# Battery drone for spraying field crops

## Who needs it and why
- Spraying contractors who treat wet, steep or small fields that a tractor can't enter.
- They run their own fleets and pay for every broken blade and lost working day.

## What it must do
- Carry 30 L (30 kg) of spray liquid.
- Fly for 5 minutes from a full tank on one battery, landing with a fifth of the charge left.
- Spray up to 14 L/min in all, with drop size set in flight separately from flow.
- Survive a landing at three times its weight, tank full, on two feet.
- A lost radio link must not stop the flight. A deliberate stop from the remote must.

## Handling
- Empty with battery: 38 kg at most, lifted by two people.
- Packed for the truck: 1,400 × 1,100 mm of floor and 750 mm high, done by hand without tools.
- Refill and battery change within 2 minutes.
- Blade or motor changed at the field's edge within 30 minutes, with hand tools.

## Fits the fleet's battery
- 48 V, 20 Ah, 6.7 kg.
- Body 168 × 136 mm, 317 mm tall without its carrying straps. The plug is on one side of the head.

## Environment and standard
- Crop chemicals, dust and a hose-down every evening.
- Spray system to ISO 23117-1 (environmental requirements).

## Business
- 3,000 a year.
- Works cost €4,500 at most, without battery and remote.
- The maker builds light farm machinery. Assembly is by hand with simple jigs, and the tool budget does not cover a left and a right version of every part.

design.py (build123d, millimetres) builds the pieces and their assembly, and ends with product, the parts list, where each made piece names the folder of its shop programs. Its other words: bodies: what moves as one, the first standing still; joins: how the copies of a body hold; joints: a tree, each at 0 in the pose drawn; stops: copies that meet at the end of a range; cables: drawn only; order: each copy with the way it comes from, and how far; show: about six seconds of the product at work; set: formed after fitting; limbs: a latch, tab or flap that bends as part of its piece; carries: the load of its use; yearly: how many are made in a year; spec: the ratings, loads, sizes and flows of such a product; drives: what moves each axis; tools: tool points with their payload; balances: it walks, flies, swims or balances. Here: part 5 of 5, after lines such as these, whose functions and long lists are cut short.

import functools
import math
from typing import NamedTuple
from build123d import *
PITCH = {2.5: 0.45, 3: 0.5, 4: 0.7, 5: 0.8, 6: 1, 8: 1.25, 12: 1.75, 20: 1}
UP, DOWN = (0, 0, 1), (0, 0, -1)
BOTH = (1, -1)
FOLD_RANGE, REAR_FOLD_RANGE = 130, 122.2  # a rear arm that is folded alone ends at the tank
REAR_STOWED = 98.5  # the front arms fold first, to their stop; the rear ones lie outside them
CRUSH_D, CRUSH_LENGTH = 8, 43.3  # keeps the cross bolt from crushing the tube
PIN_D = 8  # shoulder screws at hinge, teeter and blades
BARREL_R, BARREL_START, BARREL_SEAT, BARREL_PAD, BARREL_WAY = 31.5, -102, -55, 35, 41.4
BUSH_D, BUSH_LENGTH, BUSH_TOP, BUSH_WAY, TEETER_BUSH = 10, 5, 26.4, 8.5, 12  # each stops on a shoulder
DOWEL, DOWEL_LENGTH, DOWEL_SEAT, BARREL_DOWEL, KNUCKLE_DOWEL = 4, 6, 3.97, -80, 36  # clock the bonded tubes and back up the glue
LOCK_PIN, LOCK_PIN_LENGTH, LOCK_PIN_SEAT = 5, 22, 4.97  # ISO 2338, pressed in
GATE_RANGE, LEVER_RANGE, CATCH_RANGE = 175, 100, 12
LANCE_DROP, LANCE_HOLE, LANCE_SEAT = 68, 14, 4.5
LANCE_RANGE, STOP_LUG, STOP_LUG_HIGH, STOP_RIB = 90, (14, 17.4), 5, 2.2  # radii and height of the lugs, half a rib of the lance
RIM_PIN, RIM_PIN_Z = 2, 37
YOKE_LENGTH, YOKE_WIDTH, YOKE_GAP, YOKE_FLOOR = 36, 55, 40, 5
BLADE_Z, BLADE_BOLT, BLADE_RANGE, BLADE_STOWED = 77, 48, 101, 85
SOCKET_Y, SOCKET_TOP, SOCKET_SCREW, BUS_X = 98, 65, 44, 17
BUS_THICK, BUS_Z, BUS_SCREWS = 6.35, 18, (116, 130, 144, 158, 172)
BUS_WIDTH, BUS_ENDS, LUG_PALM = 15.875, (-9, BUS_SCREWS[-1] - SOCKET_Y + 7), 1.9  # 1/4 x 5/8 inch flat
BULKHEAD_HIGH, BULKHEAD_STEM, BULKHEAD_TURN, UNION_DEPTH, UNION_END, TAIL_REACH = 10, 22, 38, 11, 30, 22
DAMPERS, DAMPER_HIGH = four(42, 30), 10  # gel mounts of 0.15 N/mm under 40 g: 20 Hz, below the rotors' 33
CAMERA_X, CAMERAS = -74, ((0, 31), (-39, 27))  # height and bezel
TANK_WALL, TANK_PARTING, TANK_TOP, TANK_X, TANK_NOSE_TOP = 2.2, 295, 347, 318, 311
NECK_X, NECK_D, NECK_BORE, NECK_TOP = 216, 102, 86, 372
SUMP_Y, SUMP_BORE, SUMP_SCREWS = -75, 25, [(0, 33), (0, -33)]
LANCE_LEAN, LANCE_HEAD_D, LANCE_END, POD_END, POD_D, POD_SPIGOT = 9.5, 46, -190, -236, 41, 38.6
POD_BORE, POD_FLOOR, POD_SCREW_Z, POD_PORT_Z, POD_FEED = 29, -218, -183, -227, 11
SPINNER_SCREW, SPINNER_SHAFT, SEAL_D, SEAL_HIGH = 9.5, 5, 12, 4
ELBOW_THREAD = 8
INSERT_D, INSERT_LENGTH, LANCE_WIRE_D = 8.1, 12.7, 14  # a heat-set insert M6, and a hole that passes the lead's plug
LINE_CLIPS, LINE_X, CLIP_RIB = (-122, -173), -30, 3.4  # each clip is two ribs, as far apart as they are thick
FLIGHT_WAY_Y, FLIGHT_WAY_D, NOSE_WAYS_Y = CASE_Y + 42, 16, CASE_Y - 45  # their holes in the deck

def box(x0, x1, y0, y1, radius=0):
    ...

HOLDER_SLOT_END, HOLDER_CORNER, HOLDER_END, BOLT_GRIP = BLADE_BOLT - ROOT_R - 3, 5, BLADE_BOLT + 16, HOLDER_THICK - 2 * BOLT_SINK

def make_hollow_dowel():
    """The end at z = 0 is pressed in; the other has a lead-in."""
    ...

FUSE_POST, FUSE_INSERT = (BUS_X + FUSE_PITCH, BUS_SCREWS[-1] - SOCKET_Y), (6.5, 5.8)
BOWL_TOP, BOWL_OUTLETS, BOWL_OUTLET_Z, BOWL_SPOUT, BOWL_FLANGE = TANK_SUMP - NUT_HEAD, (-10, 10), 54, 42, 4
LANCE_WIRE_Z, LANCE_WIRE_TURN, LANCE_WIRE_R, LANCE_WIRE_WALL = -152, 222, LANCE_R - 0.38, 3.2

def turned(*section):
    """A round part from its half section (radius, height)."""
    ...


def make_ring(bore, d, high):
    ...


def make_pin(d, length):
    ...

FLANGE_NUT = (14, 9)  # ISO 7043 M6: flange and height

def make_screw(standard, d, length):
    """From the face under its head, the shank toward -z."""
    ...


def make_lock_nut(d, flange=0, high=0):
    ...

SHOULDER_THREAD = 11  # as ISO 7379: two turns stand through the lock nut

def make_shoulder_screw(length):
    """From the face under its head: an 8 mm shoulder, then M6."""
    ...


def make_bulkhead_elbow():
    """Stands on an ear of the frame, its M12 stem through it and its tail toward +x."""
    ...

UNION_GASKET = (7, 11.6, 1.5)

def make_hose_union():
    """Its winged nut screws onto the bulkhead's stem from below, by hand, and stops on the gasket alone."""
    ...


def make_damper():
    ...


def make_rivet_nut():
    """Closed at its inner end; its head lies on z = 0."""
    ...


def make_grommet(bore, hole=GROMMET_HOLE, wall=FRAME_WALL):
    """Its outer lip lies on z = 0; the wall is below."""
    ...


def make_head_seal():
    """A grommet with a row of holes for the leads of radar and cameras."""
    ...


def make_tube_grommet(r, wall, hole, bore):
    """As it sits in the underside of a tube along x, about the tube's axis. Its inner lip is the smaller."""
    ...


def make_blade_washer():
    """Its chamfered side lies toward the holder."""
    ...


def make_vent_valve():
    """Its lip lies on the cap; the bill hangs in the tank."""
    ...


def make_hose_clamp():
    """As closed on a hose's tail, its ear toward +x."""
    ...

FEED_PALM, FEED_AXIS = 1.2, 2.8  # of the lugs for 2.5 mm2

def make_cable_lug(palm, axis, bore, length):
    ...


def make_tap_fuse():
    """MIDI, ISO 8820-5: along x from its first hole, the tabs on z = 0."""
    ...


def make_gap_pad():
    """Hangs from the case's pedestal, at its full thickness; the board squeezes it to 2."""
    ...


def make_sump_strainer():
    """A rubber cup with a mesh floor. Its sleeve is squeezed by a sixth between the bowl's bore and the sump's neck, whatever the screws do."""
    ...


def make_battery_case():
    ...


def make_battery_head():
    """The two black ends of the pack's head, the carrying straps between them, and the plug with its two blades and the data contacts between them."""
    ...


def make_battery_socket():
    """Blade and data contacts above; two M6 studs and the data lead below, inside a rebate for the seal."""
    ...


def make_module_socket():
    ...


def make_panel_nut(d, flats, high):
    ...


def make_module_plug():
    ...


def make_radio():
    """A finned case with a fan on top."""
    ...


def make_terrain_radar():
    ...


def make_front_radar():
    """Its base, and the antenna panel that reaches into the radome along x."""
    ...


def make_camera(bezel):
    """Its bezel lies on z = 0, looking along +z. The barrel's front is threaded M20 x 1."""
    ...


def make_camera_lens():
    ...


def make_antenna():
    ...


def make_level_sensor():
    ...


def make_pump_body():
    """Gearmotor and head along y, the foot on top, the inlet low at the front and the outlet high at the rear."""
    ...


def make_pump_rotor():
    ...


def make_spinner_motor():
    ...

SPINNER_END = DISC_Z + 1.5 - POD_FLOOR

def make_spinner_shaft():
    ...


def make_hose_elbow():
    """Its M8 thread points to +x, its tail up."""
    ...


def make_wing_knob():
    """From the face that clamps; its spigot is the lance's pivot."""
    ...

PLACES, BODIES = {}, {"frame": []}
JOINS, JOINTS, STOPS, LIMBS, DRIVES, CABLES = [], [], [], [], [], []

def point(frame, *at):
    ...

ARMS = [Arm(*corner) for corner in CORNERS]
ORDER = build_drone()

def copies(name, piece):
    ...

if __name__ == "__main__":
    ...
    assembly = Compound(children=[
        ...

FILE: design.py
        *copies("Grommet 4", make_tube_grommet(LANCE_WIRE_R, LANCE_WIRE_WALL, LANCE_WIRE_D, 4)),  # Grommet 4
        *copies("Vent valve", make_vent_valve()),  # Vent valve
        *copies("Hose clamp", make_hose_clamp()),  # Hose clamp
        *copies("Sealing washer", make_ring(3.2, 7, 0.5)),  # Sealing washer
        *copies("Hinge bush", make_ring(PIN_D + 0.04, BUSH_D + 0.04, BUSH_LENGTH)),  # Hinge bush
        *copies("Teeter bush", make_ring(PIN_D + 0.04, BUSH_D + 0.04, TEETER_BUSH)),  # Teeter bush
        *copies("Blade washer", make_blade_washer()),  # Blade washer
        *copies("Hinge pin", make_shoulder_screw(2 * BARREL_PAD)),  # Hinge pin
        *copies("Teeter pin", make_shoulder_screw(YOKE_WIDTH)),  # Teeter pin
        *copies("Blade bolt", make_shoulder_screw(BOLT_GRIP)),  # Blade bolt
        *copies("Flange nut M6", make_lock_nut(6, *FLANGE_NUT)),  # Flange nut M6
        *copies("Lock pin", make_pin(LOCK_PIN, LOCK_PIN_LENGTH)),  # Lock pin
        *copies("Dowel", make_pin(DOWEL, DOWEL_LENGTH)),  # Dowel
        *copies("Rim pin", make_pin(RIM_PIN, 6)),  # Rim pin
        *copies("Insert M6", turned(*box(3, INSERT_D / 2, -INSERT_LENGTH, 0))),  # Insert M6
        *copies("Insert M5", turned(*box(2.5, FUSE_INSERT[0] / 2, -FUSE_INSERT[1], 0))),  # Insert M5
        *copies("Wing knob", make_wing_knob()),  # Wing knob
        *copies("Gap pad", make_gap_pad()),  # Gap pad
        *copies("Damper", make_damper()),  # Damper
        *copies("Bulkhead elbow", make_bulkhead_elbow()),  # Bulkhead elbow
        *copies("Bulkhead nut", make_panel_nut(12, 17, 5)),  # Bulkhead nut
        *copies("Hose union", make_hose_union()),  # Hose union
        *copies("Union gasket", make_ring(*UNION_GASKET)),  # Union gasket
        *copies("Rivet nut", make_rivet_nut()),  # Rivet nut
        *copies("Cable lug", make_cable_lug(LUG_PALM, 4.2, 6.1, 10)),  # Cable lug
        *copies("Feed lug", make_cable_lug(FEED_PALM, FEED_AXIS, 4, 6)),  # Feed lug
        *copies("Tap fuse", make_tap_fuse()),  # Tap fuse
        *copies("Sump strainer", make_sump_strainer()),  # Sump strainer
        *copies("Battery", make_battery_case()),  # Battery
        *copies("Battery head", make_battery_head()),  # Battery head
        *copies("Battery socket", make_battery_socket()),  # Battery socket
        *copies("Grommet 5", make_grommet(4, FLIGHT_WAY_D)),  # Grommet 5
        *copies("Grommet 3", make_grommet(3)),  # Grommet 3
        *copies("Head seal", make_head_seal()),  # Head seal
        *copies("Crush sleeve", make_ring(5.3, CRUSH_D + 0.08, CRUSH_LENGTH)),  # Crush sleeve
        *copies("Hollow dowel", make_hollow_dowel()),  # Hollow dowel
        *copies("Panel nut", make_panel_nut(20, 24, 4)),  # Panel nut
        *copies("Module socket", make_module_socket()),  # Module socket
        *copies("Module plug", make_module_plug()),  # Module plug
        *copies("Radio", make_radio()),  # Radio
        *copies("RTK antenna", make_antenna()),  # RTK antenna
        *copies("Radio antenna", make_antenna()),  # Radio antenna
        *copies("Terrain radar", make_terrain_radar()),  # Terrain radar
        *copies("Front radar", make_front_radar()),  # Front radar
        *copies("Flight camera", make_camera(CAMERAS[0][1])),  # Flight camera
        *copies("Flight camera lens", make_camera_lens()),  # Flight camera lens
        *copies("Mapping camera", make_camera(CAMERAS[1][1])),  # Mapping camera
        *copies("Mapping camera lens", make_camera_lens()),  # Mapping camera lens
        *copies("Level sensor", make_level_sensor()),  # Level sensor
        *copies("Pump", make_pump_body()),  # Pump
        *copies("Pump rotor", make_pump_rotor()),  # Pump rotor
        *copies("Atomizer motor", make_spinner_motor()),  # Atomizer motor
        *copies("Atomizer shaft", make_spinner_shaft()),  # Atomizer shaft
        *copies("Lip seal", make_ring(SPINNER_SHAFT, SEAL_D, SEAL_HIGH)),  # Lip seal
        *copies("Hose elbow", make_hose_elbow()),  # Hose elbow
        *copies("Button screw M3x10", make_screw("ISO7380", 3, 10)),  # Button screw M3x10
        *copies("Button screw M3x12", make_screw("ISO7380", 3, 12)),  # Button screw M3x12
        *copies("Button screw M3x25", make_screw("ISO7380", 3, 25)),  # Button screw M3x25
        *copies("Button screw M3x6", make_screw("ISO7380", 3, 6)),  # Button screw M3x6
        *copies("Button screw M4x10", make_screw("ISO7380", 4, 10)),  # Button screw M4x10
        *copies("Button screw M4x12", make_screw("ISO7380", 4, 12)),  # Button screw M4x12
        *copies("Button screw M4x16", make_screw("ISO7380", 4, 16)),  # Button screw M4x16
        *copies("Button screw M5x12", make_screw("ISO7380", 5, 12)),  # Button screw M5x12
        *copies("Button screw M5x16", make_screw("ISO7380", 5, 16)),  # Button screw M5x16
        *copies("Button screw M5x40", make_screw("ISO7380", 5, 40)),  # Button screw M5x40
        *copies("Button screw M5x45", make_screw("ISO7380", 5, 45)),  # Button screw M5x45
        *copies("Button screw M5x6", make_screw("ISO7380", 5, 6)),  # Button screw M5x6
        *copies("Button screw M5x8", make_screw("ISO7380", 5, 8)),  # Button screw M5x8
        *copies("Button screw M6x12", make_screw("ISO7380", 6, 12)),  # Button screw M6x12
        *copies("Button screw M6x16", make_screw("ISO7380", 6, 16)),  # Button screw M6x16
        *copies("Cap screw M5x12", make_screw("ISO4762", 5, 12)),  # Cap screw M5x12
        *copies("Cap screw M5x16", make_screw("ISO4762", 5, 16)),  # Cap screw M5x16
        *copies("Cap screw M5x20", make_screw("ISO4762", 5, 20)),  # Cap screw M5x20
        *copies("Cap screw M5x60", make_screw("ISO4762", 5, 60)),  # Cap screw M5x60
        *copies("Cap screw M6x16", make_screw("ISO4762", 6, 16)),  # Cap screw M6x16
        *copies("Cap screw M6x65", make_screw("ISO4762", 6, 65)),  # Cap screw M6x65
        *copies("Lock nut M3", make_lock_nut(3)),  # Lock nut M3
        *copies("Lock nut M4", make_lock_nut(4)),  # Lock nut M4
        *copies("Lock nut M5", make_lock_nut(5)),  # Lock nut M5
        *copies("Lock nut M6", make_lock_nut(6)),  # Lock nut M6
        *copies("Tapping screw 2.9x6.5", make_screw("TAPPING", 2.9, 6.5)),  # Tapping screw 2.9x6.5
        *copies("Tapping screw 2.9x9.5", make_screw("TAPPING", 2.9, 9.5)),  # Tapping screw 2.9x9.5
        *copies("Tapping screw 3.5x13", make_screw("TAPPING", 3.5, 13)),  # Tapping screw 3.5x13
        *copies("Tapping screw 4.2x16", make_screw("TAPPING", 4.2, 16)),  # Tapping screw 4.2x16
        *copies("Tapping screw 4.2x19", make_screw("TAPPING", 4.2, 19)),  # Tapping screw 4.2x19
    ])

DIE_CAST, WROUGHT, NYLON, POM, STAINLESS = "aluminium A380", "aluminium 6061-T6", "PA6-GF30", "acetal (POM)", "stainless steel"
BLACK, RED, BLACK_PAINT, RED_PAINT, BLACK_ANODISED = "#242425 plastic", "#d01e22 plastic", "#242425 paint", "#d01e22 paint", "black anodised"
MOTOR = "frameless outrunner motor 130 x 18, 36 slots, 42 poles, 75 rpm/V, 48 V, 4000 W peak at the shaft"
BATTERY = "lithium battery pack 13S 48 V 20 Ah, with protection board, thermistors, fuse and main switch"
PUMP = "peristaltic pump 48 V 150 W, 8 L/min, brushless planetary gear motor 15:1 with driver and Hall sensors"
SPINNER = "brushless motor 28 x 38 with driver, 48 V 100 W, 16000 rpm"
CONNECTOR = "circular connector IP67, 12 poles, 10 A, keyed, push-pull"
PHASE_CONNECTOR = "motor connector, 3 poles, 60 V 80 A, 150 A peak, keyed and latched"
ARM_CONNECTOR = "sealed power connector, 2 poles 60 V 60 A, 120 A peak, and 4 signal pins, keyed and latched"
FLIGHT_CAMERA, MAPPING_CAMERA = "flight camera module 12 V 2 W, video and power on one coaxial lead", "mapping camera module 12 V 2 W, video and power on one coaxial lead"


def made(folder, material, finish):
    return {"folder": folder, "material": material, "finish": finish}


def thread(male, d, start, end):
    return {"male": male, "d": d, "pitch": PITCH[d], "from": list(start), "to": list(end)}


def unit(name, material, finish, grams, *threads):
    return {"bought": name, "material": material, "finish": finish, "grams": grams, **({"threads": list(threads)} if threads else {})}


def fastener(name):
    return {"bought": name, "finish": STAINLESS}


def foam_tape(length):
    return unit(f"self-adhesive closed-cell foam tape 3 x 3, {length} mm off the roll", "foam EPDM", "black rubber", round(length * 0.0015, 1))


def shoulder_screw(length, grams):
    return unit(f"shoulder screw 8 x {length}, M6, low head, 12.9, zinc flake", "alloy steel 42CrMo4", "zinc steel", grams,
        thread(True, 6, (0, 0, -length), (0, 0, -length - SHOULDER_THREAD)))


SPIN = lambda turns: {a("rotor"): 360 * turns for a in ARMS}
ROCK = lambda angle: {a("teeter"): angle for a in ARMS}
SPRAY = lambda turns: {name: 360 * turns for name in ("left pump", "right pump", "rear left atomizer", "rear right atomizer")}
STOW = {a(word): value for a in ARMS for word, value in (("blade 1", BLADE_STOWED * a.hand), ("blade 2", -BLADE_STOWED * a.hand), ("catch", CATCH_RANGE))}

product = {
    "name": "Agricultural spraying drone",
    "yearly": 3000,
    # Each machine screw that has no lock nut has a locking and sealing patch, which its catalogue name leaves out
    "pieces": {
        "Lower frame": made("lower_frame", DIE_CAST, BLACK_PAINT),
        "Upper frame": made("upper_frame", DIE_CAST, BLACK_PAINT),
        "Root collar": made("root_collar", NYLON, BLACK),
        "Inner tube": made("inner_tube", WROUGHT, BLACK_ANODISED),
        "Rear inner tube": made("rear_inner_tube", WROUGHT, BLACK_ANODISED),
        "Outer tube A": made("outer_tube_a", WROUGHT, BLACK_ANODISED),
        "Outer tube B": made("outer_tube_b", WROUGHT, BLACK_ANODISED),
        "Hinge barrel": made("hinge_barrel", DIE_CAST, BLACK_PAINT),
        "Knuckle": made("knuckle", WROUGHT, BLACK_ANODISED),
        "Lock gate": made("lock_gate", DIE_CAST, BLACK_PAINT),
        "Lock lever": made("lock_lever", DIE_CAST, RED_PAINT),
        "Safety catch": made("safety_catch", POM, RED),
        "Motor mount": made("motor_mount", DIE_CAST, BLACK_PAINT),
        "Tip guard": made("tip_guard", "PA6", RED),
        "Lance bracket": made("lance_bracket", NYLON, BLACK),
        "Arm clip": made("arm_clip", "PA6", BLACK),
        "Controller saddle": made("controller_saddle", "PA6-GF30 V0", BLACK),
        "Controller cap": made("controller_cap", NYLON, BLACK),
        "Controller case": made("controller_case", DIE_CAST, BLACK_PAINT),
        "Lamp lens": made("lamp_lens", "PC", "white plastic"),
        "Controller board": made("controller_board", "FR4", "green plastic"),
        "Motor base": made("motor_base", DIE_CAST, BLACK_PAINT),
        "Motor bell": made("motor_bell", DIE_CAST, BLACK_PAINT),
        "Motor cover": made("motor_cover", "aluminium 5052-H32", BLACK_ANODISED),
        "Motor shaft": made("motor_shaft", "stainless steel 303", "stainless steel"),
        "Hub yoke": made("hub_yoke", WROUGHT, BLACK_ANODISED),
        "Blade holder": made("blade_holder", WROUGHT, BLACK_ANODISED),
        "Blade CCW": made("blade_ccw", NYLON, "#38383a plastic"),
        "Blade CW": made("blade_cw", NYLON, "#38383a plastic"),
        "Antenna post": made("antenna_post", "ASA", BLACK),
        "Handle half": made("handle_half", NYLON, BLACK),
        "Battery guide": made("battery_guide", "PA6", BLACK),
        "Service hatch": made("service_hatch", "PA6-GF30 V0", BLACK),
        "Bus carrier": made("bus_carrier", "PA6-GF30 V0", BLACK),
        "Bus bar": made("bus_bar", "copper", "tin"),
        "Power board": made("power_board", "FR4", "green plastic"),
        "Flight board": made("flight_board", "FR4", "green plastic"),
        "Avionics case": made("avionics_case", DIE_CAST, BLACK_PAINT),
        "Nose tray": made("nose_tray", DIE_CAST, BLACK_PAINT),
        "Red cover": made("red_cover", "ASA", RED),
        "Grille": made("grille", "ASA", BLACK),
        "Camera head": made("camera_head", DIE_CAST, BLACK_PAINT),
        "Radome": made("radome", "ASA", "#38383a plastic"),
        "Leg hoop": made("leg_hoop", WROUGHT, BLACK_ANODISED),
        "Rail": made("rail", WROUGHT, BLACK_ANODISED),
        "Tee half A": made("tee_half_a", NYLON, BLACK),
        "Tee half B": made("tee_half_b", NYLON, BLACK),
        "Foot half A": made("foot_half_a", NYLON, BLACK),
        "Foot half B": made("foot_half_b", NYLON, BLACK),
        "Hanger half": made("hanger_half", NYLON, BLACK),
        "Rail strap": made("rail_strap", NYLON, BLACK),
        "Tank": made("tank", "HDPE", "#e4e4e4 plastic"),
        "Filler cap": made("filler_cap", "PP", BLACK),
        "Strainer bowl": made("strainer_bowl", "PP", "#b8b8b8 plastic"),
        "Lance": made("lance", NYLON, BLACK),
        "Atomizer pod": made("atomizer_pod", WROUGHT, BLACK_ANODISED),
        "Atomizer disc": made("atomizer_disc", POM, BLACK),
        "Stator": unit(MOTOR, "copper", "copper", 520),
        "Magnet ring": unit(MOTOR, "steel", BLACK_PAINT, 380),
        "Bearing outer ring": {"bought": "BEARING 6003"},
        "Bearing inner ring": {"bought": "BEARING 6003"},
        "Inner spacer": unit("spacer ring 17 x 21 x 6", "steel", "steel", 5.4),
        "Outer spacer": unit("spacer ring 31 x 35 x 6", "steel", "steel", 9.2),
        "End washer": unit("large or penny washer M6, 20 x 1.5, zinc steel", "steel", "zinc steel", 3.3),
        "Bore circlip": unit("bore circlip DIN 472 35 x 1.5, groove 37 x 1.6", "spring steel", "blackened steel", 3.3),
        "Friction ring": unit("rubber ring 15.6 x 21.4 x 6, 70 Shore A", "rubber EPDM", "black rubber", 1.2),
        "Gate pad": unit("self-adhesive rubber pad 12 x 20 x 2, 50 Shore A", "rubber EPDM", "black rubber", 0.6),
        "Fold pad": unit("self-adhesive rubber pad 20 x 12 x 3, 70 Shore A", "rubber EPDM", "black rubber", 0.9),
        "Teeter pad": unit("self-adhesive rubber bumper strip 6 x 38 x 2, 90 Shore A", "rubber NBR", "black rubber", 0.6),
        "End seal": foam_tape(260),
        "Side seal": foam_tape(390),
        "Well seal": foam_tape(670),
        "Hatch seal": foam_tape(370),
        "Avionics seal": foam_tape(490),
        "Socket seal": foam_tape(190),
        "Controller seal": foam_tape(390),
        "Collar seal": unit("self-adhesive closed-cell foam ring 44 x 50 x 3", "foam EPDM", "black rubber", 0.2),
        "Cap gasket": unit("closed-cell foam ring 87 x 96 x 3", "foam EPDM", "black rubber", 0.7),
        "Tube bung": unit("split multi-hole cable seal for a 42 mm bore, 2 x 6 and 2 x 4 mm, skinned holes", "rubber EPDM", "black rubber", 17),
        "Nose seal": unit("split multi-hole cable grommet for a 22 mm hole, 3 x 3 and 4 x 2 mm", "rubber EPDM", "black rubber", 2),
        "Blind rivet": {**unit("blind rivet 4 x 8, dome, aluminium, grip 3 to 5", "aluminium", "aluminium", 0.7), "set": True},
        "Phase socket": unit(PHASE_CONNECTOR, "PA6-GF30 V0", BLACK, 6),
        "Phase plug": unit(PHASE_CONNECTOR, "PA6-GF30 V0", BLACK, 11),
        "Arm socket": unit(ARM_CONNECTOR, "PA6-GF30 V0", BLACK, 7),
        "Arm plug": unit(ARM_CONNECTOR, "PA6-GF30 V0", BLACK, 9),
        "Hose grommet": unit("rubber grommet for a 22 mm hole, bore 19, 1.2 mm panel", "rubber EPDM", "black rubber", 0.9),
        "Grommet 4": unit("split cable grommet for a 14 mm hole, bore 4, 3 mm panel", "rubber EPDM", "black rubber", 1.2),
        "Vent valve": unit("duckbill vent valve for an 8 mm hole, opens inward at 3 mbar", "rubber FKM", "black rubber", 0.7),
        "Hose clamp": unit("ear clamp 12.3 x 6", STAINLESS, STAINLESS, 1.1),
        "Sealing washer": unit("ptfe washer M3, 3.2 x 7 x 0.5", "PTFE", "white plastic", 0.03),
        "Hinge bush": unit("wrapped composite bush 8 x 10 x 5", "bronze", "bronze", 1.1),
        "Teeter bush": unit("wrapped composite bush 8 x 10 x 12", "bronze", "bronze", 2.6),
        "Blade washer": unit("nylon washer 8.4 x 30 x 1.6, chamfered, self-adhesive on one side", "PA6", "black plastic", 1.2),
        "Hinge pin": shoulder_screw(2 * BARREL_PAD, 33),
        "Teeter pin": shoulder_screw(YOKE_WIDTH, 27),
        "Blade bolt": shoulder_screw(BOLT_GRIP, 16),
        "Flange nut M6": unit("flange lock nut M6, nylon insert", STAINLESS, STAINLESS, 4, thread(False, 6, (0, 0, 0), (0, 0, FLANGE_NUT[1]))),
        "Lock pin": {"bought": "ISO2338 5x22", "finish": STAINLESS},
        "Dowel": fastener("ISO2338 4x6"),
        "Rim pin": fastener("ISO2338 2x6"),
        "Insert M6": unit("knurled heat-set insert M6 x 12.7, 8.1 outside, for an 8 mm hole", "brass", "brass", 2.5, thread(False, 6, (0, 0, 0), (0, 0, -INSERT_LENGTH))),
        "Insert M5": unit("knurled heat-set insert M5 x 5.8, 6.5 outside, for a 6.4 mm hole", "brass", "brass", 0.7, thread(False, 5, (0, 0, 0), (0, 0, -FUSE_INSERT[1]))),
        "Wing knob": unit("wing knob M6 with pivot spigot", "PA6", BLACK, 16, thread(True, 6, (0, 0, -LANCE_SEAT), (0, 0, -14))),
        "Gap pad": unit("self-adhesive thermal gap pad 32 x 36 x 2.5", "silicone", "grey rubber", 4),
        "Damper": unit("silicone gel instrument mount 10 x 10 M4, two studs, 0.15 N/mm, for 10 g", "silicone", "grey rubber", 3.2, thread(True, 4, (0, 0, 0), (0, 0, -8)),
            thread(True, 4, (0, 0, DAMPER_HIGH), (0, 0, DAMPER_HIGH + 8))),
        "Bulkhead elbow": unit("bulkhead hose elbow M12, hose 8 mm", "PP", BLACK, 4.5, thread(True, 12, (0, 0, 0), (0, 0, -BULKHEAD_STEM))),
        "Bulkhead nut": unit("bulkhead lock nut M12", "PP", BLACK, 0.7, thread(False, 12, (0, 0, 0), (0, 0, 5))),
        "Hose union": unit("straight hose tail with winged union nut M12, hose 8 mm", "PP", BLACK, 3, thread(False, 12, (0, 0, 0), (0, 0, -UNION_DEPTH))),
        "Union gasket": unit("flat gasket 7 x 11.6 x 1.5", "rubber FKM", "black rubber", 0.2),
        "Rivet nut": unit("blind rivet nut M5, closed end, sealing flat head", STAINLESS, STAINLESS, 2.6, thread(False, 5, (0, 0, -6), (0, 0, -15.5))),
        "Cable lug": unit("tubular cable lug 10 mm2, M5", "copper", "tin", 3.5),
        "Feed lug": unit("crimp ring lug 2.5 mm2, M5, with insulation grip", "copper", "tin", 1.2),
        "Tap fuse": unit("bolt-down MIDI fuse 20 A, 58 V, M5", "copper", BLACK, 4.5),
        "Sump strainer": unit("cup seal 33.4 x 39.2 x 8 with 50-mesh strainer", "rubber FKM", "black rubber", 5),
        "Battery": unit(BATTERY, "aluminium", "aluminium", 6250),
        "Battery head": unit(BATTERY, "PC", BLACK, 450),
        "Battery socket": unit("battery blade socket 60 V 200 A, 400 A peak, with pre-charge and data pins", "PA6-GF30 V0", BLACK, 130,
            *(thread(True, 6, (k * BUS_X, 0, BUS_Z + BUS_THICK), (k * BUS_X, 0, BUS_Z - 8)) for k in BOTH)),
        "Grommet 5": unit("split cable grommet for a 16 mm hole, leads of 4 to 5 mm", "rubber EPDM", "black rubber", 1.1),
        "Grommet 3": unit("split cable grommet for a 10 mm hole, bore 3", "rubber EPDM", "black rubber", 0.5),
        "Head seal": unit("split multi-hole cable grommet for a 14 mm hole, 3 x 3 mm", "rubber EPDM", "black rubber", 0.8),
        "Crush sleeve": unit("press-in compression limiter 8 x 5.3 x 43.3", "aluminium", "aluminium", 3.3),
        "Hollow dowel": unit("collared dowel bush 7 x 8, bore 5.5, collar 12 x 2", STAINLESS, STAINLESS, 2),
        "Panel nut": unit("panel nut M20 x 1", "PA6", BLACK, 1, thread(False, 20, (0, 0, 0), (0, 0, 4))),
        "Module socket": unit(CONNECTOR, "PA6", BLACK, 14, thread(True, 20, (0, 0, 0), (0, 0, 14))),
        "Module plug": unit(CONNECTOR, "PA6", BLACK, 18),
        "Radio": unit("sealed radio link and RTK receiver 12 V 8 W, with two video inputs, fan, and a stop output that the flight board can have raised for a test", "aluminium", BLACK_PAINT, 150),
        "RTK antenna": unit("helical RTK antenna 20 x 50", "ASA", BLACK, 16),
        "Radio antenna": unit("radio dipole 2.4 GHz, 20 x 50", "ASA", BLACK, 12),
        "Terrain radar": unit("terrain radar 24 GHz, 12 V 2 W", "ASA", BLACK, 70),
        "Front radar": unit("imaging obstacle radar 24 GHz, 12 V 10 W", "aluminium", "dark grey paint", 300),
        "Flight camera": unit(FLIGHT_CAMERA, "aluminium", "#4a3030 paint", 22, thread(True, 20, (0, 0, 0), (0, 0, -9))),
        "Flight camera lens": unit(FLIGHT_CAMERA, "glass", "#8a8078 plastic", 1),
        "Mapping camera": unit(MAPPING_CAMERA, "aluminium", "dark grey paint", 20, thread(True, 20, (0, 0, 0), (0, 0, -9))),
        "Mapping camera lens": unit(MAPPING_CAMERA, "glass", "#606468 plastic", 1),
        "Level sensor": unit("contactless tank level sensor 12 V 0.3 W, in a push-in rubber sleeve", "rubber EPDM", "black rubber", 18),
        "Pump": unit(PUMP, "PA6-GF30", BLACK, 420),
        "Pump rotor": unit(PUMP, "acetal", "white plastic", 40),
        "Atomizer motor": unit(SPINNER, "aluminium", "aluminium", 80, *(thread(False, 3, (0, k * SPINNER_SCREW, 0), (0, k * SPINNER_SCREW, 9)) for k in BOTH)),
        "Atomizer shaft": unit(SPINNER, STAINLESS, STAINLESS, 8, thread(False, 3, (0, 0, SPINNER_END), (0, 0, SPINNER_END + 8))),
        "Lip seal": unit("shaft seal 5 x 12 x 4", "rubber FKM", "black rubber", 0.7),
        "Hose elbow": unit("hose barb elbow M8, hose 8 mm, thread coated with sealant", "PP", BLACK, 3, thread(True, 8, (0, 0, 0), (ELBOW_THREAD, 0, 0))),
        "Button screw M3x10": fastener("ISO7380 M3x10"),
        "Button screw M3x12": fastener("ISO7380 M3x12"),
        "Button screw M3x25": fastener("ISO7380 M3x25"),
        "Button screw M3x6": fastener("ISO7380 M3x6"),
        "Button screw M4x10": fastener("ISO7380 M4x10"),
        "Button screw M4x12": fastener("ISO7380 M4x12"),
        "Button screw M4x16": fastener("ISO7380 M4x16"),
        "Button screw M5x12": fastener("ISO7380 M5x12"),
        "Button screw M5x16": fastener("ISO7380 M5x16"),
        "Button screw M5x40": fastener("ISO7380 M5x40"),
        "Button screw M5x45": fastener("ISO7380 M5x45"),
        "Button screw M5x6": fastener("ISO7380 M5x6"),
        "Button screw M5x8": fastener("ISO7380 M5x8"),
        "Button screw M6x12": fastener("ISO7380 M6x12"),
        "Button screw M6x16": fastener("ISO7380 M6x16"),
        "Cap screw M5x12": fastener("ISO4762 M5x12"),
        "Cap screw M5x16": fastener("ISO4762 M5x16"),
        "Cap screw M5x20": fastener("ISO4762 M5x20"),
        "Cap screw M5x60": fastener("ISO4762 M5x60"),
        "Cap screw M6x16": fastener("ISO4762 M6x16"),
        "Cap screw M6x65": fastener("ISO4762 M6x65"),
        "Lock nut M3": fastener("ISO10511 M3"),
        "Lock nut M4": fastener("ISO10511 M4"),
        "Lock nut M5": fastener("ISO7040 M5"),
        "Lock nut M6": fastener("ISO7040 M6"),
        "Tapping screw 2.9x6.5": fastener("TAPPING 2.9x6.5"),
        "Tapping screw 2.9x9.5": fastener("TAPPING 2.9x9.5"),
        "Tapping screw 3.5x13": fastener("TAPPING 3.5x13"),
        "Tapping screw 4.2x16": fastener("TAPPING 4.2x16"),
        "Tapping screw 4.2x19": fastener("TAPPING 4.2x19"),
    },
    "bodies": BODIES,
    "joins": JOINS,
    "joints": JOINTS,
    "stops": STOPS,
    "limbs": LIMBS,
    "drives": DRIVES,
    "tools": [{"on": "Tank-1", "at": [0, 0, 240], "payload_kg": 30}],
    "balances": True,
    # 48 V (54.6 full): the pack gives 160 A in hover and 380 A at peak, through its fuse, main switch and socket to the two bus bars.
    #   Each rotor: two 10 mm2 leads to the plug in its controller's floor, and 25 mm of 6 mm2 to the board (six 100 V, 300 A MOSFETs; 40 A in hover, 95 A peak;
    #   twelve 150 uF hybrid capacitors bear 36 A of ripple, hover asks 31); three 6 mm2 phase leads through a plug to the stator.
    #   The controller finds the rotor's angle from the back EMF; there is no encoder and no brake.
    #   Power board: two 2.5 mm2 leads, 11 A, behind a 20 A fuse on the plus bar. A switch on it feeds the spray gear:
    #   pumps 2 x 3.1 A behind a 10 A fuse, by the module plug; atomizers 2.1 A each behind a 4 A fuse, by a lead in each rear arm.
    # 12 V, 2.5 A: from the step-down converter on the power board, to the level sensor behind a fuse of its own, and by the right lead to the flight board,
    #   which passes it on with a serial pair to front radar (10 W), terrain radar (2 W) and radio (8 W). The radio feeds both cameras (2 W each)
    #   and takes their video, on a coaxial lead each; four more join it to the antennas.
    # 12 V, 1 A: a second converter on the flight board, fed with 48 V by the left lead, keeps controller and radio alive if the first or its lead fails.
    #   The right lead has Micro-Fit plugs and the left one Nano-Fit, so they can't be swapped.
    # 3.3 V, 0.2 A: made on the flight board and on each controller board. Each controller makes its own 12 V for gate drivers and lamp.
    # CAN: one pair, in both flight leads, commands the four controllers. A second pair serves pumps and atomizers, which have their drivers inside,
    #   and the battery's data lead. Both bear 60 V, and have a TVS array at each plug of the controller and flight boards.
    # Lost link, low battery: the aircraft hovers, flies home and lands by itself. Neither stops a rotor.
    #   A radio that is cut off takes the position with it: the aircraft then lands at once, by its terrain radar.
    # Stop: only the remote's guarded stop button, through the radio's own output, or the flight controller, after a crash or for its test before take-off, raises the stop line.
    #   It trips each controller's break input, which latches, and opens the spray gear's switch. An open lead or a reset leaves it low;
    #   a controller that hears nothing holds its speed for 2 s and then runs down. The spray gear's switch also needs the flight board's spray line,
    #   so a reset or an open lead cuts pumps and atomizers. The pack's main switch cuts every rail.
    #   The radio also reports the stop button by its serial pair, and the flight board sends the stop to the four controllers by CAN.
    #   Before each take-off it has the radio raise the line, and lifts off only if all four report the trip. They are reset by CAN, with the rotors at rest.
    # Flight area: the flight controller takes off only with a mapped area that is kept clear of people, and stays inside it.
    "cables": CABLES,  # those of 12 mm are the hoses and the white ones the caps' tethers; plugs on the boards are left off the leads
    "order": ORDER,
    "show": [
        {"move": {**SPIN(1), **ROCK(3)}, "seconds": 1},
        {"move": {**SPIN(5), **ROCK(0), **SPRAY(6)}, "seconds": 2.5, "steady": True},
        {"move": {**STOW, "rear left rotor": 360 * 5 + 25, "rear right rotor": 360 * 5 + 25, "rear left lance": LANCE_RANGE, "rear right lance": LANCE_RANGE},
            "seconds": 0.7},
        {"move": {a("lever"): LEVER_RANGE for a in ARMS}, "seconds": 0.4},
        {"move": {a("gate"): GATE_RANGE for a in ARMS}, "seconds": 0.4},
        {"move": {a("fold"): FOLD_RANGE for a in ARMS if a.sy < 0}, "seconds": 0.9},
        {"move": {a("fold"): REAR_STOWED for a in ARMS if a.sy > 0}, "seconds": 0.9},
    ],
    "carries": [{"on": ["Tank-1"], "newtons": 300}],
    "spec": {
        "grams": 30000,  # estimated: about 60 kg loaded, less 30 kg of liquid
        "volts": 48,
        "watts": 7800,
        "loads": [{"on": "Motor mount-1", "newtons": 290, "way": list(UP)}],
        "flows": [
            {"of": "water", "in": [NECK_X, 0, TANK_TOP - 20], "out": [BOWL_OUTLETS[1], SUMP_Y + BOWL_SPOUT - 2, BOWL_OUTLET_Z], "bore": 2},
            {"of": "water", "in": point(ARMS[2].lance, LINE_X, 0, POD_PORT_Z + 20), "out": point(ARMS[2].lance, -POD_FEED, 0, POD_END + 1), "bore": 4},
        ],
    },
}
